**250 mm axial fan with built-in motor**

**Who needs it**
- Builders of control cabinets, condensers and cooling jackets for spindle motors. They have a wall ring and a guard, and want a fan that they only screw on and wire up.

**Air and power**
- At least 1,500 m³/h in free air, blown toward the mounting side; must still deliver against 150 Pa.
- Three-phase, 50 Hz, 400 V or 230 V, chosen at the host's terminal strip.
- The only motor protection is the host's breaker, set to 0.22 A at 400 V.

**Duty and environment**
- Continuous running, no greasing in service.
- A workshop can change the bearings without disturbing the winding.
- IP44 with the shaft level or the fan hanging below its bracket. Condensate must get out.
- Temperature class B (130 °C).
- Balance quality G6.3.
- A pull on the cable must not reach the electrical joints.

**Fit to the host**
- Four M4 screws on a 58 mm circle, at least 5 mm of thread.
- Centring boss 27 ±0.1 mm across, 2 mm high.
- Turning parts at most 250 mm across, to suit existing wall rings.
- Nothing more than 95 mm behind the mounting face.
- Blades at least 15 mm behind that face, clear of the guard's wires.
- The cable leaves at the front between two screws, where 20 mm is free for fixed parts. It must reach a terminal strip 400 mm from the face.
- Mass at most 2.5 kg; the guard carries it.

**Making it**
- 50,000 a year, in a small-motor works.
- Dedicated tools are acceptable.
- Assembly is bench work with hand-loaded presses, so every cable connection must be made in plain sight.

The designer's answer:

## What the air asks for

1,500 m³/h is 0.417 m³/s. Between a 92 mm hub and 248.6 mm tips there is 0.042 m², so the air must move at 9.9 m/s. The 150 Pa acting on the whole disc gives 0.0485 m² x 150 = 7.3 N of thrust; I design for 10 N. The air goes toward the flange, so the thrust pulls the rotor away from it.

## Motor and blades in 95 mm

| Choice | Taken | Rejected, and why |
| --- | --- | --- |
| Layout | Rotor outside the stator, blades round the rotor | Inner rotor with blades on the shaft end: 35 mm stack, two 14 mm heads, two 7 mm bearings and 50 mm of blade make 127 mm |
| Poles | Two, 3,000 rpm field | Four, 1,500 rpm: at 90 mm radius the blade moves at 14.1 m/s, and its 31.5° pitch advances the air only 8.7 m/s, before slip |
| Bearings | 608, 22 mm outside | 6000, 26 mm outside: the tube grows to about 30 mm and the stator yoke shrinks from 8 to 6 mm |
| Blades | Five, in one sheet with their ring | Single blades welded on: the welds would sit where the blades bend, and five positions would upset the balance |

The cage is cast in A380, which conducts less well than purer aluminium. I estimate 2,490 rpm, still to be tested. At 90 mm radius that is 23.5 m/s, and the pitch advances 14.4 m/s. The required 9.9 m/s is 69% of it.

## The magnetic circuit

The stator is 66 mm across, 35 mm long and has 12 slots. Each phase has two coils of 610 turns in 0.224 mm wire and sees 230 V, in star on 400 V or in delta on 230 V. The flux is 230 / (4.44 x 50 x 1,220 x 0.966) = 0.88 mWb. Half of it passes the 8 mm yoke: 0.44 mWb / (8 x 35 mm²) = 1.6 T, before the winding's own voltage drop is taken off. With a 6 mm yoke it would be 2.1 T, which is saturated. That settles the bearing size.

At 0.22 A the wire carries 5.6 A/mm². The air gap is 0.3 mm. The rotor has 28 bars of 6 x 2.8 mm in closed slots, skewed by 25° against the stator's slot harmonics.

## A rotor held without play

The flange carries a tube through the stator, with bearing centres 8.5 and 58.5 mm from the mounting face. The rotor stack's middle, at 43.5 mm, and the blade ring, at 49 mm, both lie between them.

A spring sits between the hub and the far inner ring. It has 1.2 mm wire, an 11 mm mean diameter and three active coils, so 5.3 N/mm; compressed from 13.5 to 8 mm it gives 29 N. That pulls the retaining ring against the near inner ring and both outer rings against their shoulders. The preload exceeds 10 N of thrust, so a reversed push doesn't unload the bearings. Beyond that, a collar on the shaft stops the rotor after 0.3 mm, while the labyrinth's axial gap is 0.8 mm.

## Blades from one sheet

A 1.21 mm steel star gets a drawn collar, 0.09 mm tight on the rotor stack, and laser welds. Starting torque of 0.75 Nm is only 17 N at that radius. The blades' direct centrifugal pull is small; bending where they leave the flat ring governs. I estimate 150 MPa there against 355 MPa yield, to be confirmed by an overspeed test. That leaves out fatigue: the alternating stress at the fold, from starts and vibration, must be worked out before release.

## Keeping water and wires out

The bell's lip runs inside the flange's rim with a radial gap of 0.66 to 0.8 mm. Hanging down, the bell would collect condensate, so its end has six drain holes, 2.7 mm across at their narrow end. Behind them a fixed baffle ring and a turning slinger leave throats under 0.8 mm, so a 1 mm wire stops there. The mounting threads are blind. A pressed cap and a rubber sleeve close the flange's other openings.

## Cable in plain sight

Six leads let the host choose star or delta, and the seventh is earth. A saddle with a 4.4 mm bore squeezes the 4.8 mm bundle onto the flange, and the leads lie slack behind it. All this is done while the stator stands beside the flange. The stator is then turned as it goes on, which winds the slack inside the screw posts.

## Pieces and processes

| Pieces | Material | Process and what it asks |
| --- | --- | --- |
| Flange | A380 | Die-cast, then turned, drilled and tapped; draft on the walls, stock on the seats |
| Rotor bell with cage | A380 | Die-cast through the rotor stack; bore and hub cut in one chucking |
| Both stacks | M400-50A | Stamped 0.5 mm sheet, interlocked; one outline each |
| Impeller | S355 | Blanked and pressed; one thickness, no undercuts |
| Shaft | C45 | Turned, knurled, ground; a run-out groove at the collar |
| Slot insulation, covers, clamp | PBT-GF30 V0 | Injection-moulded; thin walls with draft |
| Winding | Enamelled copper | Machine-wound, varnished |
| Slot wedges | Pultruded GRP | Sawn from a profile |
| Phase separators | Aramid paper | Die-cut strip, curled |
| Cable sleeve | EPDM | Compression-moulded; small undercuts only |
| Centre cap | Stainless 304 | Blanked, drawn, polished |
| Spring | Spring steel | Coiled, closed ends |
| Balance weights | Zinc | Die-cast with the pocket's taper |

Bought: two 608-2Z/C3 bearings, a DIN 471 ring, three M3 x 6 screws, a lock washer, six crimp splices, and the cable with its earth lug.

## Order of assembly

1. Overmould, wind, wedge and varnish the stator; crimp the leads; glue on both covers.
2. Fit the sleeve to the flange from inside, thread the cable, then clamp and earth it.
3. Press the stator onto the tube, then both bearings into it.
4. Press shaft and impeller to the rotor; weld, paint and balance.
5. Put on the spring, slide the rotor in, fit the retaining ring and press in the cap.

## Check against the brief

- **Air flow:** to be tested; I estimate about 1,700 m³/h.
- **150 Pa:** to be tested.
- **400 or 230 V:** met by six free winding ends.
- **0.22 A breaker:** to be tested. A stalled rotor draws about 0.6 A, and the copper then heats by more than 1 K a second. With no thermal switch inside, the breaker's trip time decides whether the winding survives. Its time at 0.6 A must be set against the heating of a warm winding; if it is too long, the winding must be redesigned.
- **Continuous running, no greasing:** to be tested; the bearings are shielded and greased for life.
- **Bearing change:** met; the cap is pierced and replaced. With the retaining ring off, the rotor slides out and both bearings can be pulled, while the stator stays on its tube.
- **IP44:** met for a 1 mm wire; water to be tested. With the rotor on top it doesn't hold.
- **Condensate:** to be tested; it leaves through the six holes when the fan hangs, and through the slot mouths and the rim's labyrinth with the shaft level.
- **Class B:** to be tested by temperature rise.
- **G6.3:** to be tested on every rotor; each end has 24 weight pockets.
- **Cable pull:** to be tested; the clamp takes it.
- **Connections in plain sight:** met; crimps, clamp and earth are done before the stator goes onto the flange.
- **Mounting:** met, 4 x M4 on 58 mm with 5.8 mm of thread below the countersink. The boss is drawn 27 x 2 mm, but its ±0.1 mm isn't in the model yet and must be set on the flange.
- **Turning diameter:** met, 248.6 mm.
- **Depth:** met, 84 mm.
- **Blades to mounting face:** met, about 20 mm.
- **Cable exit:** met, the sleeve stands 13.7 mm out.
- **Cable reach:** met, 450 mm from the face.
- **Mass:** met, about 2.2 kg summed over the pieces.
- **50,000 a year on hand-loaded presses:** not shown; the cycle time of each station has to be worked out.

Two weak spots remain. The A380 cage costs speed: slip is about 17%. If the air tests fall short, the cage must be cast in purer aluminium. And a blade takes only about 30 N at its tip, by estimate, so the fan must be carried by its motor; a label to say so has to be added.

design.py (build123d, millimetres) builds the pieces and their assembly, and ends with product, the parts list, where each made piece names the folder of its shop programs. Its other words: bodies: what moves as one, the first standing still; joins: how the copies of a body hold; joints: a tree, each at 0 in the pose drawn; after: joints that move first; flexible: thin and springy; springs: their two ends; order: each copy with the way it comes from, and how far; show: about six seconds of the product at work; stands: false if it is held, hung or bolted down; mounted: what a wall, door or bench holds; along: threaded on before the wire is fixed; part_of: the larger machine; in_place: wound, tied or threaded where it sits; yearly: how many are made in a year; spec: the ratings, loads, sizes and flows of such a product; harnesses: wires and cables with their ends, holds and runs, cut to length; tolerances: datums, sizes and fits that matter, by piece.

FILE: design.py
"""Five-blade 250 mm axial fan on a two-pole, three-phase external rotor motor."""
from math import cos, exp, hypot, radians, sin, tan

from build123d import *


# In the pieces z runs along the shaft, from the mounting face toward the rotor's closed end.
# Angles on the stator count from the cable notch, clockwise on the mounting face.
AXIS_HEIGHT, NOTCH_TURN, BLADE_TURN = 117.2, 100, -85
DRAFT, POCKET_CORNER = 4, 0.9

# Stator flange
FLANGE_R, PLATE, WALL, SHOULDER_Z = 39.5, 3.5, 2.3, 11
RIM_R, RIM_Z, RIM_END = 44.5, 14, 17
BOSS_D, BOSS_H = 27, 2  # centring spigot for the host's guard or bracket
MOUNT_CIRCLE, MOUNT_D, MOUNT_ANGLES = 58, 4, range(45, 360, 90)  # 4 x M4, ISO 261
MOUNT_DEPTH, POST_WALL, POST_Z = 6, 2.1, 9.2
RECESS_W, RECESS_R, RECESS_DEPTH, RECESS_ANGLE = 10, 18, 2, 67.5
PIN_HOLE_D, PIN_HOLE_R, PIN_HOLE_ANGLES = 4.8, 34.5, (-50, -85)
FIELDS = [(18, 26, 93, 168), (33.5, 38, 14, 54), (33.5, 38, -43, -14)]  # radii and angles of the lettering fields
RELIEF, RELIEF_DEPTH = (33, 42, 142, 218), 0.6
FIELD_DEPTH, EARTH_FIELD_R, EARTH_FIELD_D, EJECTOR_D, EJECTOR_ANGLES = 0.4, 22.5, 6.5, 4.6, (90, 180, 270)
NOTCH_W, NOTCH_R = 10, 27
NOTCH_DEPTH, PORT_END = 4.5, 33
ROOF_Z = NOTCH_DEPTH + 2  # back of the cable channel
SCREW_D, SCREW_L, SCREW_Z = 3, 6, 9.1  # the screws of earth lug and cable clamp
THREAD_END = SCREW_Z - SCREW_L - 0.8
EARTH_R, EARTH_ANGLE, LUG_T, WASHER_T = 31.5, 158, 0.8, 0.5
EARTH_Z = SCREW_Z - WASHER_T - LUG_T

# Bearings and shaft
SHAFT_D, BEARING_D, BEARING_W = 8, 22, 7  # ISO 15 size 608, shielded, clearance C3
SEAT_D, JOURNAL_D = BEARING_D - 0.02, SHAFT_D - 0.01  # N6 grips the outer rings when warm, g6 lets the spring set the inner ones
BEARING_Z = (5, 55)
TUBE_D, TUBE_BORE, TUBE_END = 26, 19.6, BEARING_Z[1] + BEARING_W
TUBE_LEAD_D, TUBE_SEAT_END = 25.8, 53  # the stator doesn't squeeze the far bearing
TIGHT = 0.05  # interference of the stator
HUB_SEAT_D, KNURL_L = SHAFT_D + 0.03, 6  # a ground land leads into the hub; the straight knurl after it stands 0.1 proud
SHAFT_Z, HUB_Z, ROTOR_END = 2.5, 70, 84
STOP_D, END_FLOAT = 9.5, 0.3  # the shaft's collar seats on the hub, and meets the far inner ring before the labyrinth closes
STOP_Z = TUBE_END + END_FLOAT
GROOVE_D, GROOVE_W, CLIP_T = 7.6, 0.9, 0.8  # DIN 471 for an 8 mm shaft
GROOVES = (BEARING_Z[0] - CLIP_T, STOP_Z - GROOVE_W)  # for the circlip, and a run-out for the grinding wheel
SPRING_D, SPRING_WIRE, SPRING_FREE = 12.2, 1.2, 13.5  # about 30 N as fitted
CAP_D, CAP_T, CAP_H, CAP_BEND, CAP_LEAD = 24, 0.46, 3.5, 1, 0.6
CAP_TIGHT = 0.1  # a press fit, at its tightest
CHAMFER = 0.3

# Stator
STACK_Z, STACK_L = 26, 35
STACK_END = STACK_Z + STACK_L
STATOR_R, AIR_GAP = 33, 0.3
SLOTS, TOOTH, SLOT_MOUTH = 12, 4.2, 3.5
SLOT_ROOT, SLOT_SHOULDER, SLOT_TOP = 21, 30.4, 32.1
LINER, SKIN = 1.15, 1  # insulation in the slots and elsewhere
SPOOL_BORE, SPOOL_R, COVER_R = 14.9, 16, 32.5  # its collars and covers
WEDGE_R, WEDGE_T, WEDGE_OVER = 30, 0.8, 2  # the wedges overhang the insulation, for creepage
HEAD_H, HEAD_R = 12, 30.8  # three crossing coils fill a head to 57%
HEAD_Z = STACK_Z - SKIN - HEAD_H
COVER_Z = HEAD_Z - SKIN
COILS, PAPER, PAPER_R, PAPER_OFFSET, PAPER_START, PAPER_ARC = SLOTS // 2, 0.25, 22.5, 8, 18, 130  # phase separators
HOOD_H, HOOD_X = 7.9, (-7, 14.5)  # room for the lead joints, between two mounting posts
JOINT_D, JOINT_L, JOINT_PITCH, JOINT_X, JOINT_Y, TAIL_D = 3.8, 15, 3.9, 1.5, 23.4, 1
FORK_R, FORK_ANGLE, FORK_GAP, FORK_L, RIB = 20.5, 132, 3.6, 4, 1.4  # holds the leads before the hood

# Rotor
ROTOR_R, SKIRT_R, BELL_R, BELL_Z = 44.8, 43, 41.8, 70
BORE_R, BORE_STEP, BORE_END = STATOR_R + AIR_GAP, 32.4, 76
BARS, BAR_T, BAR_W, BRIDGE, SKEW = 28, 2.8, 6, 0.8, 25  # skewed against the stator's slot harmonics
LABYRINTH = 0.8  # gap between the rotor and what stands still
LIP_Z, SKIRT_Z = RIM_Z + 0.5 + LABYRINTH, RIM_END + LABYRINTH
LIP_R = RIM_R - WALL - LABYRINTH
END_WALL, HUB_R = 2.7, 8
DRAINS, DRAIN_D, DRAIN_R = 6, 2.6, 17.5  # they open between two labyrinths, on the rear cover
SLINGER_R, SLINGER_Z, WELL_R, WELL_Z, BAFFLE_H = SPOOL_BORE - LABYRINTH, 72.5, 22, 78.3, 5
POCKETS, POCKET_R, POCKET_W, POCKET_L = 24, 37.8, 2.9, 6.5
BALANCE_PLANES = [Plane.XY.offset(LIP_Z + 7).reverse(), Plane.XY.offset(66.5)]  # pocket floors on both sides of the blades
WEIGHT_Z, WEIGHT_H = 0.8, 5  # 27 g mm each; two set apart give less, down to 7
BOND = 0.05  # room for paint and adhesive round a weight

# Impeller; a blade's x runs outward and its y toward the leading edge. It blows toward the flange.
BLADES, TIP_R, SHEET = 5, 124.3, 1.21
COLLAR_TIGHT = 0.09  # centres it on the rotor stack for welding
COLLAR_R, COLLAR_Z, COLLAR_BEND = ROTOR_R - COLLAR_TIGHT / 2, 34.5, 1.5
RING_R, RING_Z = 51, 49
FOLD_R, RAMP, RAMP_TAPER = 51.3, 16, 0.08  # the ramp shortens toward the leading edge, in mm a degree
CUT_ANGLES = range(-34, 27, 5)
ROOT_X, TIP_X, ROOT_PITCH, TIP_PITCH = 60, 120, 29, 34
ROOT_SET, TIP_SET, CAMBER_R = 2, -0.5, 300
EMBOSS_R, EMBOSS_H, EMBOSS_L, EMBOSS_W = 58, 3.5, 9, 15
LEADING = [(45, 19.5), (54, 20), (124, 42.5)]
TRAILING = [(42, -24.5), (57, -26.5), (124, -40)]
TIP_ARC, TIP_ARC_ANGLE, CORNER_R = 91, -6, 4

# Cable sleeve and clamp
SLEEVE_ANGLE, SLEEVE_AT, SLEEVE_OUT = 38, 29.8, 10.5
SLEEVE_D, SLEEVE_NECK, NOSE_D, NOSE_TIP, NOSE_L = 9.4, 7, 8, 6, 4.5
SLEEVE_BORE, CABLE_L = 4.4, 450  # closes on the 4.8 mm sleeving of the seven leads
PLUG_Z, LAP, SQUEEZE, HEEL_X = 1.5, 2, 0.3, 28.5
CLAMP_R, CLAMP_ANGLE, CLAMP_SCREWS = 24.5, -80, 12.4
CLAMP_L, CLAMP_W, CLAMP_T, CLAMP_BORE, CLAMP_TOOTH = 19, 8, 1.5, 4.4, 0.2
CLAMP_Z = SCREW_Z - CLAMP_T


def radial(r, angle, z=0):
    return Vector(r * cos(radians(angle)), r * sin(radians(angle)), z)


def profile(*corners):
    """Half section to revolve about z: corners are (r, z), or (r, z, radius) if rounded."""
    with BuildSketch(Plane.XZ) as half:
        Polygon(*[corner[:2] for corner in corners], align=None)
        for r, z, radius in (corner for corner in corners if len(corner) == 3):
            fillet(half.vertices().sort_by_distance((r, z, 0))[0], radius)
    return half.sketch


def band(r0, r1, z0, z1):
    return profile((r0, z0), (r1, z0), (r1, z1), (r0, z1))


def sector(r0, r1, start, end, corner):
    with BuildSketch() as field:
        Circle(r1)
        Circle(r0, mode=Mode.SUBTRACT)
        Polygon((0, 0), radial(2 * r1, start), radial(2 * r1, end), align=None, mode=Mode.INTERSECT)
        fillet(field.vertices(), corner)
    return field.sketch


def notch(reach, depth, over=0):
    """The U-shaped room of the cable, out to the radius reach."""
    with BuildPart() as room:
        with BuildSketch():
            with Locations((NOTCH_R, 0)):
                Circle(NOTCH_W / 2 + over)
                Rectangle(reach - NOTCH_R + over, NOTCH_W + 2 * over, align=(Align.MIN, Align.CENTER))
        extrude(amount=depth, taper=DRAFT)
    return room.part


def pocket(length, width, floor):
    """A cast pocket that opens out from its rounded floor."""
    with BuildPart() as room:
        with BuildSketch(floor):
            RectangleRounded(length, width, POCKET_CORNER)
        extrude(amount=12, taper=-DRAFT)
        fillet(room.edges().group_by(Axis(floor.origin, floor.z_dir))[0], 0.6)
    return room.part


def post(thread, top):
    r = thread / 2 + POST_WALL
    with BuildPart() as boss:
        revolve(profile((0, top), (r, top), (r + 0.4, PLATE, 0.8), (r + 1.5, PLATE), (r + 1.5, PLATE - 0.5), (0, PLATE - 0.5)), Axis.Z)
    return boss.part


# The clamp's bed, with the cable along its y, and the mouths of the threads for the earth screw and the clamp's two
CLAMP = Rot(0, 0, CLAMP_ANGLE) * Pos(CLAMP_R, 0, CLAMP_Z)
EARTH = radial(EARTH_R, EARTH_ANGLE, EARTH_Z)
THREADS = [EARTH, *[radial(CLAMP_R + side * CLAMP_SCREWS / 2, CLAMP_ANGLE, CLAMP_Z) for side in (-1, 1)]]


def make_stator_flange():
    seat, bore, stem, lead = SEAT_D / 2, TUBE_BORE / 2, (TUBE_D + TIGHT) / 2, TUBE_LEAD_D / 2
    near, far, boss, cap = BEARING_Z[0] + BEARING_W, BEARING_Z[1], BOSS_D / 2, CAP_D / 2
    with BuildPart() as flange:
        revolve(profile(
            (cap, -BOSS_H + CAP_LEAD), (cap + CAP_LEAD, -BOSS_H), (boss - CHAMFER, -BOSS_H), (boss, -BOSS_H + CHAMFER), (boss, 0),
            (FLANGE_R, 0, 0.5), (FLANGE_R + 0.4, SHOULDER_Z, 0.8), (RIM_R - 1.3, SHOULDER_Z + 0.8, 2), (RIM_R, RIM_Z), (RIM_R, RIM_END),
            # the inside and the bearing tube
            (RIM_R - WALL, RIM_END), (RIM_R - WALL - 0.2, RIM_Z + 0.5, 0.8), (FLANGE_R - WALL + 0.6, RIM_Z, 1), (FLANGE_R - WALL, PLATE, 1),
            (stem + 1.9, PLATE, 1.5), (stem + 1.1, STACK_Z), (stem, STACK_Z), (stem, TUBE_SEAT_END), (lead, TUBE_SEAT_END + 1),
            (lead, TUBE_END - CHAMFER), (lead - CHAMFER, TUBE_END), (seat + CHAMFER, TUBE_END), (seat, TUBE_END - CHAMFER),
            (seat, far), (bore, far), (bore - 0.8, (near + far) / 2), (bore, near), (seat, near),
            (seat, CAP_H - BOSS_H + CHAMFER), (seat + CHAMFER, CAP_H - BOSS_H), (cap, CAP_H - BOSS_H)), Axis.Z)
        # posts for the threads, the clamp's grooved bed and the back of the cable channel
        with Locations(*[radial(MOUNT_CIRCLE / 2, angle) for angle in MOUNT_ANGLES]):
            add(post(MOUNT_D, POST_Z))
        with Locations((EARTH.X, EARTH.Y)):
            add(post(SCREW_D, EARTH_Z))
        with BuildSketch(Plane(CLAMP).reverse()):
            RectangleRounded(CLAMP_L + 2, CLAMP_W, 2)
        extrude(amount=CLAMP_Z - PLATE + 0.5, taper=-DRAFT)
        with Locations(CLAMP):
            Cylinder(CLAMP_BORE / 2, CLAMP_W + 2, rotation=(90, 0, 0), mode=Mode.SUBTRACT)
        with BuildSketch(Plane.XY.offset(PLATE - 0.5)):
            with Locations((PORT_END, 0)):
                Rectangle(FLANGE_R - 1.3 - PORT_END, NOTCH_W + 2 * LAP, align=(Align.MIN, Align.CENTER))
        extrude(amount=ROOF_Z - PLATE + 0.5, taper=DRAFT)
        add(notch(RIM_R, NOTCH_DEPTH), mode=Mode.SUBTRACT)
        # two radial recesses and two blind holes
        with PolarLocations((RECESS_R + RIM_R) / 2, 2, RECESS_ANGLE):
            add(pocket(RIM_R - RECESS_R, RECESS_W, Plane.XY.offset(RECESS_DEPTH).reverse()), mode=Mode.SUBTRACT)
        with BuildSketch():
            with Locations(*[radial(PIN_HOLE_R, angle) for angle in PIN_HOLE_ANGLES]):
                Circle(PIN_HOLE_D / 2)
        extrude(amount=RECESS_DEPTH, taper=2 * DRAFT, mode=Mode.SUBTRACT)
        # relief at the rim, groove round the boss, lettering fields and ejector marks
        extrude(sector(*RELIEF, 2), RELIEF_DEPTH, mode=Mode.SUBTRACT)
        with BuildSketch():
            Circle(boss + 2.5)
            Circle(boss + 0.6, mode=Mode.SUBTRACT)
            add([sector(*field, 0.6) for field in FIELDS])
            with Locations(*[radial(MOUNT_CIRCLE / 2, angle) for angle in EJECTOR_ANGLES]):
                Circle(EJECTOR_D / 2)
            with Locations((-EARTH_FIELD_R, 0)):
                Circle(EARTH_FIELD_D / 2)
        extrude(amount=FIELD_DEPTH, mode=Mode.SUBTRACT)
        # blind threads: four to mount it, three inside
        with Locations(Plane.XY.reverse()):
            with Locations(*[radial(MOUNT_CIRCLE / 2, angle) for angle in MOUNT_ANGLES]):
                CounterSinkHole(MOUNT_D / 2, MOUNT_D / 2 + 0.2, MOUNT_DEPTH, 90)
        for mouth in THREADS:
            with Locations(mouth):
                Hole(SCREW_D / 2, mouth.Z - THREAD_END)
    return flange.part


def make_centre_cap():
    """A drawn cup, pressed flush into its straight seat."""
    r, floor = (CAP_D + CAP_TIGHT) / 2, CAP_H - BOSS_H
    with BuildPart() as cap:
        revolve(profile((0, floor), (r, floor, CAP_BEND + CAP_T), (r, -BOSS_H), (r - CAP_T, -BOSS_H),
                        (r - CAP_T, floor - CAP_T, CAP_BEND), (0, floor - CAP_T)), Axis.Z)
    return cap.part


# The cable's axis, on the mounting face and pointing outward
CABLE = Plane((SLEEVE_AT, 0, 0), x_dir=(0, 1, 0), z_dir=(sin(radians(SLEEVE_ANGLE)), 0, -cos(radians(SLEEVE_ANGLE))))


def make_cable_sleeve():
    """A slanted spout on a plug that shuts the notch from inside. Its own z is the cable's axis."""
    with BuildPart() as plug:
        add(notch(PORT_END + LAP, NOTCH_DEPTH, SQUEEZE))
        split(bisect_by=Plane.XY.offset(PLUG_Z))
        # a collar behind the plate, and a heel that hooks over the channel's back under the front cover's rib
        with BuildSketch(Plane.XY.offset(PLATE)):
            with Locations((NOTCH_R, 0)):
                Circle(NOTCH_W / 2 + LAP)
                Rectangle(NOTCH_W, NOTCH_W + 2 * LAP, align=(Align.MIN, Align.CENTER))
            split(bisect_by=Plane.YZ.offset(PORT_END + SQUEEZE), keep=Keep.BOTTOM)
        extrude(amount=LAP)
        for z, end in ((PLATE, PORT_END + SQUEEZE), (ROOF_Z, PORT_END + SQUEEZE + LAP)):
            with Locations((HEEL_X, 0, z)):
                Box(end - HEEL_X, NOTCH_W + 2 * LAP, ROOF_Z + LAP - z, align=(Align.MIN, Align.CENTER, Align.MIN))
    with BuildPart() as sleeve:
        revolve(profile((0, -6), (SLEEVE_NECK / 2, -6), (SLEEVE_D / 2, SLEEVE_OUT, 0.3), (NOSE_D / 2, SLEEVE_OUT),
                        (NOSE_TIP / 2, SLEEVE_OUT + NOSE_L), (0, SLEEVE_OUT + NOSE_L)), Axis.Z)
        split(bisect_by=Plane(CABLE.location.inverse()).offset(NOTCH_DEPTH), keep=Keep.BOTTOM)
        add(CABLE.to_local_coords(plug.part))
        Hole(SLEEVE_BORE / 2)
    return sleeve.part


def make_cable_clamp():
    """A saddle that squeezes sleeving and leads into the flange's groove; a tooth bites in its middle."""
    with BuildPart() as clamp:
        with BuildSketch():
            RectangleRounded(CLAMP_L, CLAMP_W, 2)
            with GridLocations(CLAMP_SCREWS, 0, 2, 1):
                Circle(SCREW_D / 2 + 0.2, mode=Mode.SUBTRACT)
        extrude(amount=CLAMP_BORE, taper=1)
        with BuildSketch(Plane.XZ):
            Rectangle(CLAMP_L + 2, 2 * CLAMP_T)
            Circle(CLAMP_BORE / 2 + CLAMP_T)
        extrude(amount=CLAMP_W, both=True, mode=Mode.INTERSECT)
        with BuildSketch():
            Rectangle(CLAMP_BORE / 2, CLAMP_W + 2, align=(Align.MIN, Align.CENTER))
            with Locations((CLAMP_BORE / 2 - CLAMP_TOOTH + 2, 0)):
                Circle(2, mode=Mode.SUBTRACT)
        revolve(axis=Axis.Y, mode=Mode.SUBTRACT)
    return clamp.part


def slot(inset=0):
    """One stator slot along x, between parallel teeth, without its mouth."""
    flank = [(x, x * tan(radians(180 / SLOTS)) - TOOTH / 2 / cos(radians(180 / SLOTS))) for x in (SLOT_ROOT, SLOT_SHOULDER)]
    side = [*flank, (SLOT_TOP, SLOT_MOUTH / 2)]
    with BuildSketch() as room:
        Polygon(*[(x, -y) for x, y in side], *side[::-1], align=None)
        fillet(room.vertices().filter_by_position(Axis.X, 0, SLOT_SHOULDER + 0.1), LINER + 0.5)
        if inset:
            offset(amount=-inset, kind=Kind.INTERSECTION)
    return room.sketch


def open_slots(inset):
    with BuildSketch() as rooms:
        with PolarLocations(0, SLOTS, 180 / SLOTS):
            add(slot(inset))
        with PolarLocations(SLOT_TOP, SLOTS, 180 / SLOTS):
            Rectangle(5, SLOT_MOUTH - 2 * inset)
    return rooms.sketch


def make_stator_stack(stock=0):
    with BuildPart() as stack:
        with BuildSketch(Plane.XY.offset(STACK_Z)):
            Circle(STATOR_R + stock)
            Circle(TUBE_D / 2 - stock, mode=Mode.SUBTRACT)
            add(open_slots(0), mode=Mode.SUBTRACT)
        extrude(amount=STACK_L)
    return stack.part


MIDDLE = Plane.XY.offset(STACK_Z + STACK_L / 2)


def make_slot_insulation():
    """Lines the slots, their mouths and both faces of the stack; a collar at each end keeps the winding off the tube."""
    face = STACK_Z - SKIN
    with BuildPart() as insulation:
        revolve(profile((SPOOL_BORE - 0.15, MIDDLE.origin.Z), (SPOOL_BORE - 0.15, STACK_Z), (SPOOL_BORE, COVER_Z), (SPOOL_R - 0.12, COVER_Z),
                        (SPOOL_R, face, 0.4), (COVER_R, face), (COVER_R + 0.2, MIDDLE.origin.Z)), Axis.Z)
        with BuildSketch(Plane.XY.offset(face)):
            add(open_slots(LINER - 0.17))
        extrude(amount=STACK_L / 2 + SKIN, taper=0.52, mode=Mode.SUBTRACT)
        mirror(about=MIDDLE)
        add(make_stator_stack(), mode=Mode.SUBTRACT)
    return insulation.part


# Lead joints U1, V1, W1 and U2, V2, W2 in two layers on the winding's head; each one's z points along its lead
JOINTS = [Plane((JOINT_X, JOINT_Y + k * JOINT_PITCH, HEAD_Z - JOINT_D / 2 - layer * JOINT_PITCH), x_dir=(0, 0, 1), z_dir=(-1, 0, 0))
          for layer in (0, 1) for k in (-1, 0, 1)]
# In both heads each coil laps over the next, with a separator between them
SEPARATORS = [Pos(0, 0, z) * place for z in (HEAD_Z, STACK_END + SKIN) for place in PolarLocations(PAPER_OFFSET, COILS, 180 / SLOTS)]


def make_phase_separator():
    with BuildPart() as leaf:
        revolve(band(PAPER_R, PAPER_R + PAPER, 0, HEAD_H).rotate(Axis.Z, PAPER_START), Axis.Z, PAPER_ARC)
    return leaf.part


def make_winding():
    """The room that the three laced phases fill, with their six ends in sleeving."""
    face, leaf = STACK_Z - SKIN, make_phase_separator()
    with BuildPart() as winding:
        revolve(profile((SPOOL_R + 0.1, face, 0.6), (SPOOL_R + 0.1, HEAD_Z, 1), (HEAD_R, HEAD_Z), (HEAD_R, face)), Axis.Z)
        with BuildSketch(Plane.XY.offset(face)):
            with PolarLocations(0, SLOTS, 180 / SLOTS):
                add(slot(LINER))
        extrude(amount=STACK_L / 2 + SKIN)
        with BuildSketch():  # all of it lies under the wedges
            RegularPolygon(WEDGE_R, SLOTS, major_radius=False)
        extrude(amount=STACK_END, mode=Mode.INTERSECT)
        with Locations(*SEPARATORS[:COILS]):
            add(leaf, mode=Mode.SUBTRACT)
        mirror(about=MIDDLE)
        for joint in JOINTS:
            drop = HEAD_Z - joint.origin.Z
            reach = TAIL_D / 2 + drop / 3
            with Locations(joint.offset(-JOINT_L / 2)):
                Cylinder(TAIL_D / 2, 2 * reach)
                with Locations((drop / 2, 0, -reach)):
                    Cylinder(0.6 * TAIL_D, drop + 1.5 * TAIL_D, rotation=(0, 90, 0))
    return winding.part


def make_slot_wedge():
    with BuildPart() as wedge:
        with BuildSketch(Plane.XY.offset(STACK_Z - SKIN - WEDGE_OVER)):
            with Locations((-WEDGE_R, 0)):
                add(slot(LINER))
            Rectangle(WEDGE_T, 20, align=(Align.MIN, Align.CENTER), mode=Mode.INTERSECT)
        extrude(amount=STACK_L + 2 * (SKIN + WEDGE_OVER))
    return wedge.part


def cover_r(z):
    return COVER_R - z * tan(radians(0.75))


def cup():
    """Half section of a cover over a winding head, with its mouth on z = 0."""
    top = HEAD_H + SKIN
    return profile((COVER_R, 0), (cover_r(top), top, 0.9), (SPOOL_R, top), (SPOOL_R, HEAD_H),
                   (cover_r(HEAD_H) - SKIN, HEAD_H, 0.5), (COVER_R - SKIN, 0))


def make_rear_cover():
    """A cup with a baffle ring that stands in the bell's drain well."""
    top, r = HEAD_H + SKIN, WELL_R - LABYRINTH + 0.2
    with BuildPart() as cover:
        revolve(cup(), Axis.Z)
        revolve(profile((r, top), (r - 0.1, top + BAFFLE_H), (r - SKIN, top + BAFFLE_H), (r - SKIN - 0.1, top)), Axis.Z)
    return cover.part


def hood(inset):
    """A length of a deeper cup, open at the end where the leads come in."""
    top, (mouth, end), inner = HEAD_H + HOOD_H + SKIN - inset, HOOD_X, SPOOL_R + 0.2 + inset
    foot, lean = HEAD_H - inset, HEAD_H * tan(radians(DRAFT))
    with BuildPart() as blister:
        revolve(profile((inner, foot), (cover_r(foot) - inset, foot), (cover_r(top) - inset, top, SKIN + 0.5 - inset),
                        (inner + 0.15, top, SKIN + 0.5 - inset)), Axis.Z)
        with BuildSketch(Plane.XZ):
            Polygon((mouth - lean, 0), (end - inset + lean, 0), (end - inset - lean, 2 * HEAD_H), (mouth + lean, 2 * HEAD_H), align=None)
        extrude(amount=RIM_R, mode=Mode.INTERSECT)
    return blister.part


def make_front_cover():
    """A cup with a hood over the lead joints, a fork for the leads and a rib that holds the cable sleeve down. It is fitted turned over about x."""
    top = Plane.XY.offset(HEAD_H + SKIN)
    with BuildPart() as cover:
        revolve(cup(), Axis.Z)
        add(hood(0))
        add(hood(SKIN), mode=Mode.SUBTRACT)
        with BuildSketch(top):
            with PolarLocations(FORK_R, 1, -FORK_ANGLE), GridLocations(FORK_GAP + RIB, 0, 2, 1):
                RectangleRounded(RIB, FORK_L, 0.5)
        extrude(amount=HOOD_H - 1, taper=1)
        with BuildSketch(top):
            with Locations((HEEL_X + RIB, 0)):
                RectangleRounded(RIB, NOTCH_W, 0.5)
        extrude(amount=COVER_Z - ROOF_Z - LAP + SQUEEZE, taper=1)
    return cover.part


def cage_bars():
    with BuildPart() as bar:
        for share in (0, 0.5, 1):
            with BuildSketch(Plane.XY.offset(STACK_Z + share * STACK_L)):
                with PolarLocations(BORE_R + BRIDGE + BAR_T / 2, 1, share * SKEW):
                    SlotOverall(BAR_W, BAR_T, rotation=90)
        loft()
    return [place * bar.part for place in PolarLocations(0, BARS).local_locations]


def make_rotor_stack(bore_stock=0, rim_stock=0):
    with BuildPart() as stack:
        revolve(band(BORE_R - bore_stock, ROTOR_R + rim_stock, STACK_Z, STACK_END), Axis.Z)
        add(cage_bars(), mode=Mode.SUBTRACT)
    return stack.part


def bell_ends():
    """The front end ring with the labyrinth's lip, and the rear one with the closed end."""
    ceiling = ROTOR_END - END_WALL
    with BuildPart() as bell:
        revolve(profile((BORE_R + 0.2, STACK_Z), (BORE_R + 0.8, LIP_Z, 0.8),
                        (LIP_R, LIP_Z), (LIP_R, SKIRT_Z), (SKIRT_R - 0.2, SKIRT_Z), (SKIRT_R, STACK_Z - 2.5),
                        (SKIRT_R + 0.6, STACK_Z - 2), (SKIRT_R + 0.6, STACK_Z)), Axis.Z)
        revolve(profile((BORE_R, STACK_END), (BELL_R, STACK_END), (BELL_R - 0.3, BELL_Z, 1.5),
                        # cone, hub, the slinger that shields the far bearing, and the drain well
                        (34.5, ROTOR_END - 5.3, 3), (WELL_R - 0.5, ROTOR_END), (SHAFT_D / 2, ROTOR_END),
                        (SHAFT_D / 2, HUB_Z + CHAMFER), (SHAFT_D / 2 + CHAMFER, HUB_Z), (HUB_R - 0.6, HUB_Z), (HUB_R, ceiling, 1),
                        (SLINGER_R - 2.2, ceiling, 1), (SLINGER_R - 1.7, SLINGER_Z), (SLINGER_R - 0.1, SLINGER_Z), (SLINGER_R + 0.4, ceiling, 0.8),
                        (WELL_R - 0.2, ceiling, 0.8), (WELL_R + 0.1, WELL_Z), (BORE_STEP - 1, BORE_END + 1, 1),
                        (BORE_STEP, BORE_END), (BORE_R, BORE_END)), Axis.Z)
        with PolarLocations(POCKET_R, POCKETS):
            add([pocket(POCKET_W, POCKET_L, floor) for floor in BALANCE_PLANES], mode=Mode.SUBTRACT)
        with Locations((0, 0, ROTOR_END - 1.5)):
            with PolarLocations(DRAIN_R, DRAINS):
                Cone(DRAIN_D / 2, DRAIN_D / 2 + 0.3, 3, mode=Mode.SUBTRACT)
    return bell.part


def make_rotor_bell():
    """Both ends and the cage bars, cast in one through the stack."""
    with BuildPart() as bell:
        add(bell_ends())
        add(cage_bars())
    return bell.part


def make_shaft():
    r, stop, seat = JOURNAL_D / 2, STOP_D / 2, HUB_SEAT_D / 2
    with BuildPart() as shaft:
        revolve(profile((0, SHAFT_Z), (r - CHAMFER, SHAFT_Z), (r, SHAFT_Z + CHAMFER), (r, STOP_Z), (stop, STOP_Z), (stop, HUB_Z), (seat, HUB_Z),
                        (seat, ROTOR_END - CHAMFER), (seat - CHAMFER, ROTOR_END), (0, ROTOR_END)), Axis.Z)
        for z in GROOVES:
            revolve(band(GROOVE_D / 2, SHAFT_D, z, z + GROOVE_W), Axis.Z, mode=Mode.SUBTRACT)
    return shaft.part


def blade_z(r, angle):
    """Middle of the sheet: a pitched, cambered blade that leaves the flat ring over a ramp, with an emboss at its root."""
    x, y, _ = radial(r, angle)
    span = (x - ROOT_X) / (TIP_X - ROOT_X)
    pitch = radians(ROOT_PITCH + span * (TIP_PITCH - ROOT_PITCH))
    blade = ROOT_SET + span * (TIP_SET - ROOT_SET) + y * tan(pitch) - y * y / (2 * CAMBER_R)
    emboss = EMBOSS_H * exp(-hypot((r - EMBOSS_R) / EMBOSS_L, y / EMBOSS_W) ** 2)
    up = min(max((r - FOLD_R) / (RAMP - RAMP_TAPER * angle), 0), 1)
    ramp = 1 - (1 - up) ** 3 * (1 + 3 * up)  # a tight fold at the ring, a wide blend into the blade
    return RING_Z + ramp * (blade + emboss)


def blade_skin(r, angle, side):
    """(r, z) of the sheet's front (-1) or back (1) in the radial cut at angle."""
    outward = (blade_z(r + 0.01, angle) - blade_z(r - 0.01, angle)) / 0.02
    around = (blade_z(r, angle + 0.01) - blade_z(r, angle - 0.01)) / radians(0.02 * r)
    half = side * SHEET / 2 * hypot(1, outward, around) / (1 + outward ** 2)
    return r - half * outward, blade_z(r, angle) + half


def blade_cut(angle, side):
    """The flat and the curve of one side of the sheet, in the radial cut at angle."""
    radii = [FOLD_R + (TIP_R + 4 - FOLD_R) * (k / 18) ** 2 for k in range(2, 19)]
    fold = (FOLD_R, RING_Z + side * SHEET / 2)
    points = [Vector(fold), *[Vector(blade_skin(r, angle, side)) for r in radii]]
    return [Edge.make_line((RING_R - 1, fold[1]), fold), Edge.make_spline(points, parameters=[FOLD_R, *radii])]


def impeller_outline():
    with BuildSketch() as blade:
        Polygon(*TRAILING, (2 * TIP_R, 0), *LEADING[::-1], align=None)
        with Locations(radial(TIP_R - TIP_ARC, TIP_ARC_ANGLE)):
            Circle(TIP_ARC, mode=Mode.INTERSECT)
        corners = blade.vertices().sort_by(Axis.Y)
        fillet([corners[0], corners[-1]], CORNER_R)
        fillet(blade.vertices().filter_by_position(Axis.X, RING_R, ROOT_X), 12)
    with BuildSketch() as outline:
        Circle(RING_R)
        with PolarLocations(0, BLADES):
            add(blade.sketch)
        fillet([v for v in outline.vertices() if abs(hypot(v.X, v.Y) - RING_R) < 0.01], 1.5)
    return outline.sketch


def make_impeller():
    front, back = RING_Z - SHEET / 2, RING_Z + SHEET / 2
    with BuildPart() as blade:
        for angle in CUT_ANGLES:
            near, far = blade_cut(angle, -1), blade_cut(angle, 1)
            with BuildSketch(Plane.XZ.rotated((0, 0, angle))):
                with BuildLine():
                    add(near + far)
                    Line(near[0] @ 0, far[0] @ 0)
                    Line(near[1] @ 1, far[1] @ 1)
                make_face()
        loft()
    with BuildPart() as impeller:
        revolve(profile((COLLAR_R, COLLAR_Z), (COLLAR_R + SHEET, COLLAR_Z), (COLLAR_R + SHEET, front, COLLAR_BEND),
                        (RING_R + 0.1, front), (RING_R + 0.1, back), (COLLAR_R, back, COLLAR_BEND + SHEET)), Axis.Z)
        with PolarLocations(0, BLADES):
            add(blade.part)
        extrude(impeller_outline(), 2 * RING_Z, mode=Mode.INTERSECT)
    return impeller.part


def make_balance_weight():
    """A wedge with the pocket's own self-holding taper; it is pushed in, wet with adhesive, until it is tight."""
    with BuildPart() as weight:
        with BuildSketch():
            RectangleRounded(POCKET_W - 2 * BOND, POCKET_L - 2 * BOND, POCKET_CORNER - BOND)
        extrude(amount=WEIGHT_Z + WEIGHT_H, taper=-DRAFT)
        split(bisect_by=Plane.XY.offset(WEIGHT_Z))
    return weight.part


def tube(outside, bore, length):
    with BuildPart() as ring:
        revolve(band(bore / 2, outside / 2, 0, length), Axis.Z)
    return ring.part


def make_preload_spring():
    """The room of a coil spring between the hub and the far inner ring."""
    return tube(SPRING_D, SPRING_D - 2 * SPRING_WIRE, HUB_Z - TUBE_END)


def make_inner_ring():
    return tube(12.5, SHAFT_D, BEARING_W)


def make_outer_ring():
    """With its balls and shields."""
    with BuildPart() as ring:
        revolve(band(9.5, BEARING_D / 2, 0, BEARING_W), Axis.Z)
        revolve(band(6.3, 9.5, 0.3, BEARING_W - 0.3), Axis.Z)
    return ring.part


def make_retaining_ring():
    with BuildPart() as ring:
        with BuildSketch():
            with Locations((-0.3, 0)):
                Circle(GROOVE_D / 2 + 1.2)
            with Locations((5.2, 1.9), (5.2, -1.9)):
                Circle(1.5)
                Circle(0.6, mode=Mode.SUBTRACT)
            Circle(GROOVE_D / 2, mode=Mode.SUBTRACT)
            Rectangle(SHAFT_D, 1, align=(Align.MIN, Align.CENTER), mode=Mode.SUBTRACT)
        extrude(amount=CLIP_T)
    return ring.part


def make_screw():
    with BuildPart() as screw:
        revolve(profile((0, -SCREW_L), (SCREW_D / 2, -SCREW_L), (SCREW_D / 2, 0), (2.8, 0), (2.8, 2.4, 1.3), (0, 2.4)), Axis.Z)
    return screw.part


def make_lock_washer():
    return tube(7, 3.2, WASHER_T)


def make_lead_joint():
    with BuildPart() as joint:
        revolve(band(TAIL_D / 2, JOINT_D / 2, -JOINT_L / 2, JOINT_L / 2), Axis.Z)
    return joint.part


SHAFT_AXIS = Location((0, 0, AXIS_HEIGHT), (-90, 0, 0))
STATOR, ROTOR = SHAFT_AXIS * Rot(0, 0, NOTCH_TURN), SHAFT_AXIS * Rot(0, 0, BLADE_TURN)

if __name__ == "__main__":
    wedge, joint, outer, inner = make_slot_wedge(), make_lead_joint(), make_outer_ring(), make_inner_ring()
    screw, separator, weight = make_screw(), make_phase_separator(), make_balance_weight()
    assembly = Compound(children=[
        STATOR * make_stator_flange(),  # Stator flange-1
        STATOR * make_centre_cap(),  # Centre cap-1
        STATOR * CABLE.location * make_cable_sleeve(),  # Cable sleeve-1
        STATOR * CLAMP * make_cable_clamp(),  # Cable clamp-1
        *[STATOR * Pos(mouth.X, mouth.Y, SCREW_Z) * screw for mouth in THREADS[1:]],  # Clamp screw
        STATOR * Pos(EARTH.X, EARTH.Y, SCREW_Z - WASHER_T) * make_lock_washer(),  # Lock washer-1
        STATOR * Pos(EARTH.X, EARTH.Y, SCREW_Z) * screw,  # Earth screw-1
        STATOR * make_stator_stack(),  # Stator stack-1
        STATOR * make_slot_insulation(),  # Slot insulation-1
        STATOR * make_winding(),  # Winding-1
        *[STATOR * place * wedge for place in PolarLocations(WEDGE_R, SLOTS, 180 / SLOTS)],  # Slot wedge
        *[STATOR * place * separator for place in SEPARATORS],  # Phase separator
        *[STATOR * place.location * joint for place in JOINTS],  # Lead joint
        STATOR * Location((0, 0, STACK_Z - SKIN), (180, 0, 0)) * make_front_cover(),  # Front cover-1
        STATOR * Pos(0, 0, STACK_END + SKIN) * make_rear_cover(),  # Rear cover-1
        *[STATOR * Pos(0, 0, z) * outer for z in BEARING_Z],  # Bearing outer ring
        *[ROTOR * Pos(0, 0, z) * inner for z in BEARING_Z],  # Bearing inner ring
        ROTOR * make_rotor_stack(),  # Rotor stack-1
        ROTOR * make_rotor_bell(),  # Rotor bell-1
        ROTOR * make_shaft(),  # Shaft-1
        ROTOR * make_impeller(),  # Impeller-1
        *[ROTOR * floor.location * Pos(POCKET_R, 0) * weight for floor in BALANCE_PLANES],  # Balance weight
        ROTOR * Pos(0, 0, TUBE_END) * make_preload_spring(),  # Preload spring-1
        ROTOR * Pos(0, 0, BEARING_Z[0] - CLIP_T) * make_retaining_ring(),  # Retaining ring-1
    ])


def at(*point):
    """A point of the stator, in the product's frame."""
    return [round(v, 3) for v in (STATOR * Pos(*point)).position]


def way(*direction):
    return [round(a - b, 3) for a, b in zip(at(*direction), at(0, 0, 0))]


def copies(name, count):
    return [f"{name}-{k + 1}" for k in range(count)]


FRONT, BACK = [0, -1, 0], [0, 1, 0]
LEADS = {"U1": "black", "V1": "blue", "W1": "brown", "U2": "green", "V2": "white", "W2": "yellow"}
PAPERS, WEIGHTS = copies("Phase separator", 2 * COILS), copies("Balance weight", 2)
WEDGES, LEAD_JOINTS = copies("Slot wedge", SLOTS), copies("Lead joint", len(LEADS))
BLACK, INSULATION = "#141a19 paint", {"material": "PBT-GF30 V0", "finish": "#e6e0cc plastic"}

product = {
    "name": "Axial fan 250 mm with external rotor motor",
    "yearly": 50000,
    "pieces": {
        "Stator flange": {"folder": "stator_flange", "material": "aluminium A380", "finish": "cast aluminium"},
        "Centre cap": {"folder": "centre_cap", "material": "stainless steel 304", "finish": "polished stainless steel"},
        "Cable sleeve": {"folder": "cable_sleeve", "material": "rubber EPDM", "finish": "black rubber"},
        "Cable clamp": {"folder": "cable_clamp", **INSULATION},
        "Stator stack": {"folder": "stator_stack", "material": "electrical steel M400-50A", "finish": "steel"},
        "Slot insulation": {"folder": "slot_insulation", **INSULATION},
        "Winding": {"folder": "winding", "material": "copper winding", "finish": "copper"},
        "Slot wedge": {"folder": "slot_wedge", "material": "pultruded GRP", "finish": "#cdbf86 plastic"},
        "Phase separator": {"folder": "phase_separator", "material": "aramid paper", "finish": "#efe6c8 plastic"},
        "Front cover": {"folder": "front_cover", **INSULATION},
        "Rear cover": {"folder": "rear_cover", **INSULATION},
        "Rotor stack": {"folder": "rotor_stack", "material": "electrical steel M400-50A", "finish": BLACK},
        "Rotor bell": {"folder": "rotor_bell", "material": "aluminium A380", "finish": BLACK},
        "Shaft": {"folder": "shaft", "material": "steel C45", "finish": "steel"},
        "Impeller": {"folder": "impeller", "material": "structural steel S355", "finish": BLACK},
        "Balance weight": {"folder": "balance_weight", "material": "zinc", "finish": "zinc"},
        "Preload spring": {"folder": "preload_spring", "material": "spring steel", "finish": "steel"},
        "Bearing outer ring": {"bought": "ball bearing 608-2Z/C3", "material": "bearing steel 100Cr6", "finish": "steel"},
        "Bearing inner ring": {"bought": "ball bearing 608-2Z/C3", "material": "bearing steel 100Cr6", "finish": "steel"},
        "Retaining ring": {"bought": "circlip DIN 471 8 x 0.8", "material": "spring steel", "finish": "blackened steel", "flexible": True},
        "Earth screw": {"bought": f"ISO7045 M{SCREW_D}x{SCREW_L}"},
        "Clamp screw": {"bought": f"ISO7045 M{SCREW_D}x{SCREW_L}"},
        "Lock washer": {"bought": f"DIN137 M{SCREW_D}"},
        "Lead joint": {"bought": "insulated serrated crimp splice, enamelled wire 0.18 to 0.4 mm to 0.5 mm2, 600 V",
                       "material": "brass C260", "finish": "white plastic", "grams": 0.4},
    },
    # the press fits: stator seat, cap seat and both bearing seats (22 N6), and the cap's wall
    "tolerances": {
        "Stator flange": {"features": [{"at": [(TUBE_D + TIGHT) / 2, 0, MIDDLE.origin.Z], "size": [-0.015, 0]},
                                       {"at": [CAP_D / 2, 0, 0], "size": "H7"},
                                       *[{"at": [SEAT_D / 2, 0, z + BEARING_W / 2], "size": [-0.004, 0.009]} for z in BEARING_Z]]},
        "Centre cap": {"features": [{"at": [(CAP_D + CAP_TIGHT) / 2, 0, -BOSS_H / 2], "size": [-0.06, 0]}]}},
    "bodies": {"stator": ["Stator flange-1"],
               "rotor": ["Rotor stack-1", "Rotor bell-1", "Shaft-1", "Impeller-1", *WEIGHTS, "Preload spring-1", "Retaining ring-1",
                         *copies("Bearing inner ring", 2)]},
    "joins": [
        ["Centre cap-1", "Stator flange-1", "press"], ["Stator stack-1", "Stator flange-1", "press"],
        ["Cable sleeve-1", "Stator flange-1", "snap"], ["Slot insulation-1", "Stator stack-1", "overmould"],
        ["Winding-1", "Slot insulation-1", "glue"], *[[name, "Winding-1", "glue"] for name in WEDGES + PAPERS],  # baked varnish
        *[[name, "Winding-1", "crimp"] for name in LEAD_JOINTS],
        ["Front cover-1", "Slot insulation-1", "glue"], ["Rear cover-1", "Slot insulation-1", "glue"],
        *[[name, "Stator flange-1", "press"] for name in copies("Bearing outer ring", 2)],
        ["Rotor bell-1", "Rotor stack-1", "overmould"],  # die-cast through it
        ["Impeller-1", "Rotor stack-1", "press"], ["Impeller-1", "Rotor stack-1", "weld"],  # five laser stitches behind the collar
        ["Shaft-1", "Rotor bell-1", "press"], *[[name, "Rotor bell-1", "glue"] for name in WEIGHTS], ["Retaining ring-1", "Shaft-1", "snap"],
    ],
    "joints": [{"name": "spin", "type": "hinge", "on": "stator", "moves": "rotor", "at": at(0, 0, STACK_Z), "axis": BACK}],
    "springs": [{"copy": "Preload spring-1", "from": ["rotor", at(0, 0, TUBE_END)], "to": ["rotor", at(0, 0, HUB_Z)]}],
    "harnesses": [{
        "name": "Motor cable", "after": LEAD_JOINTS[-1],
        "ends": {
            "supply": {"by": "open", "at": [-270, -300, 10], "out": [1, 0, 0.25], "fitted_in_place": True},  # bare ends, threaded through the sleeve
            "pe": {"on": "Earth screw-1", "by": f"ring M{SCREW_D}", "at": at(EARTH), "out": way(radial(1, EARTH_ANGLE + 92)), "row": BACK},
            **{net: {"on": name, "by": "splice", "at": at(place.origin), "along": way(place.z_dir)}
               for net, name, place in zip(LEADS, LEAD_JOINTS, JOINTS)}},
        "holds": {"sleeve": {"by": "Cable sleeve-1", "at": at(CABLE.origin), "along": way(CABLE.z_dir), "after": "Cable sleeve-1"},
                  "clamp": {"by": "Cable clamp-1", "at": at(CLAMP.position), "along": way(radial(1, CLAMP_ANGLE - 90)), "after": "Clamp screw-2"},
                  "fork": {"by": "Front cover-1", "at": at(radial(FORK_R, FORK_ANGLE, COVER_Z - 2.3)), "along": way(radial(1, FORK_ANGLE - 90)),
                           "after": "Front cover-1"}},
        "runs": [{"via": ["sleeve", CABLE_L, at(57, 0, -43), at(90, 0, -76), [-130, -220, 8], "supply"], "cover": "sleeve"},
                 {"via": ["sleeve", 40, at(radial(21, -45, 8.5)), "clamp", 66, at(radial(21.5, -135, 7)), at(-28, -2, 7), "fork"], "cover": "sleeve"},
                 ["clamp", 58, at(radial(22, -135, 4.5)), at(-29, -10, 6), "pe"],
                 *[["fork", length, net] for net, length in zip(LEADS, (18, 19, 22, 17, 19, 21))]],
        "wires": [*[[net, f"supply.{k + 1}", f"{net}.1", f"0.5 mm2 PTFE {colour}", 0.22] for k, (net, colour) in enumerate(LEADS.items())],
                  ["PE", "supply.7", "pe.1", "0.5 mm2 PTFE green-yellow"]],
    }],
    "order": [
        {"group": "stator", "steps": [
            {"put": ["Stator stack-1"]},
            {"put": ["Slot insulation-1"], "from": BACK, "travel": 60},  # moulded in place
            {"put": ["Winding-1"], "in_place": "wound"},
            {"put": PAPERS[:COILS], "from": FRONT, "travel": 25},  # laid in coil by coil, before lacing and varnish
            {"put": PAPERS[COILS:], "from": BACK, "travel": 25},
            {"put": WEDGES, "from": BACK, "travel": 55},
            *[{"put": [name], "from": way(place.z_dir), "travel": 40} for name, place in zip(LEAD_JOINTS, JOINTS)],
            {"put": ["Front cover-1"], "from": FRONT, "travel": 20},
            {"put": ["Rear cover-1"], "from": BACK, "travel": 20}]},
        {"put": ["Stator flange-1"]},
        {"put": ["Cable sleeve-1"], "from": way(-CABLE.z_dir), "travel": 15},
        # with the stator standing beside the flange, the cable is threaded, clamped and earthed in plain sight
        {"put": ["Cable clamp-1"], "from": BACK, "travel": 60},
        {"put": copies("Clamp screw", 2), "from": BACK, "travel": 65},
        {"put": ["Lock washer-1"], "from": BACK, "travel": 60},
        {"put": ["Earth screw-1"], "from": BACK, "travel": 65},
        # it starts with its fork over the clamp and is turned on the tube's lead-in, so that the leads wind inside the posts
        {"put": ["@stator"], "from": BACK, "travel": 60},
        {"put": ["Bearing outer ring-1", "Bearing inner ring-1"], "from": FRONT, "travel": 30},
        {"put": ["Bearing outer ring-2", "Bearing inner ring-2"], "from": BACK, "travel": 30},
        {"group": "rotor", "steps": [
            {"put": ["Rotor stack-1"]},
            {"put": ["Rotor bell-1"], "from": BACK, "travel": 60},  # cast in place
            {"put": ["Shaft-1"], "from": FRONT, "travel": 75},
            {"put": ["Impeller-1"], "from": FRONT, "travel": 80},  # the collar's radius leads
            # after painting, as many in each plane as balancing to G6.3 asks for
            *[{"put": [name], "from": side, "travel": 20} for name, side in zip(WEIGHTS, (FRONT, BACK))],
            {"put": ["Preload spring-1"], "from": FRONT, "travel": 75}]},
        {"put": ["@rotor"], "from": BACK, "travel": 80},
        {"put": ["Retaining ring-1"], "from": FRONT, "travel": 20},
        {"put": ["Centre cap-1"], "from": FRONT, "travel": 20},
    ],
    "show": [{"move": {"spin": 180}, "seconds": 1.5}, {"move": {"spin": 1800}, "seconds": 4.5, "steady": True}],
    "stands": False, "mounted": ["Stator flange-1"], "part_of": "cooling unit with wall ring and guard",
    # It has no thermal switch: the host's motor breaker, set to 0.22 A, bears the 0.19 A at 440 V and trips on the 0.6 A of a stalled rotor.
    # IP44 holds with the shaft level, when it drains through the slot mouths and the rim's labyrinth, or with the rotor underneath.
    "spec": {"volts": 400, "watts": 110, "ip": 44, "grams": 2200, "size": [2 * TIP_R, None, 2 * TIP_R],
             "mates": [["Stator flange-1", f"PCD {MOUNT_CIRCLE}"], ["Stator flange-1", f"M{MOUNT_D}"]],
             "loads": [{"joint": "spin", "newton_metres": 0.75}, {"on": "Impeller-1", "newtons": 10, "way": BACK}]},
}
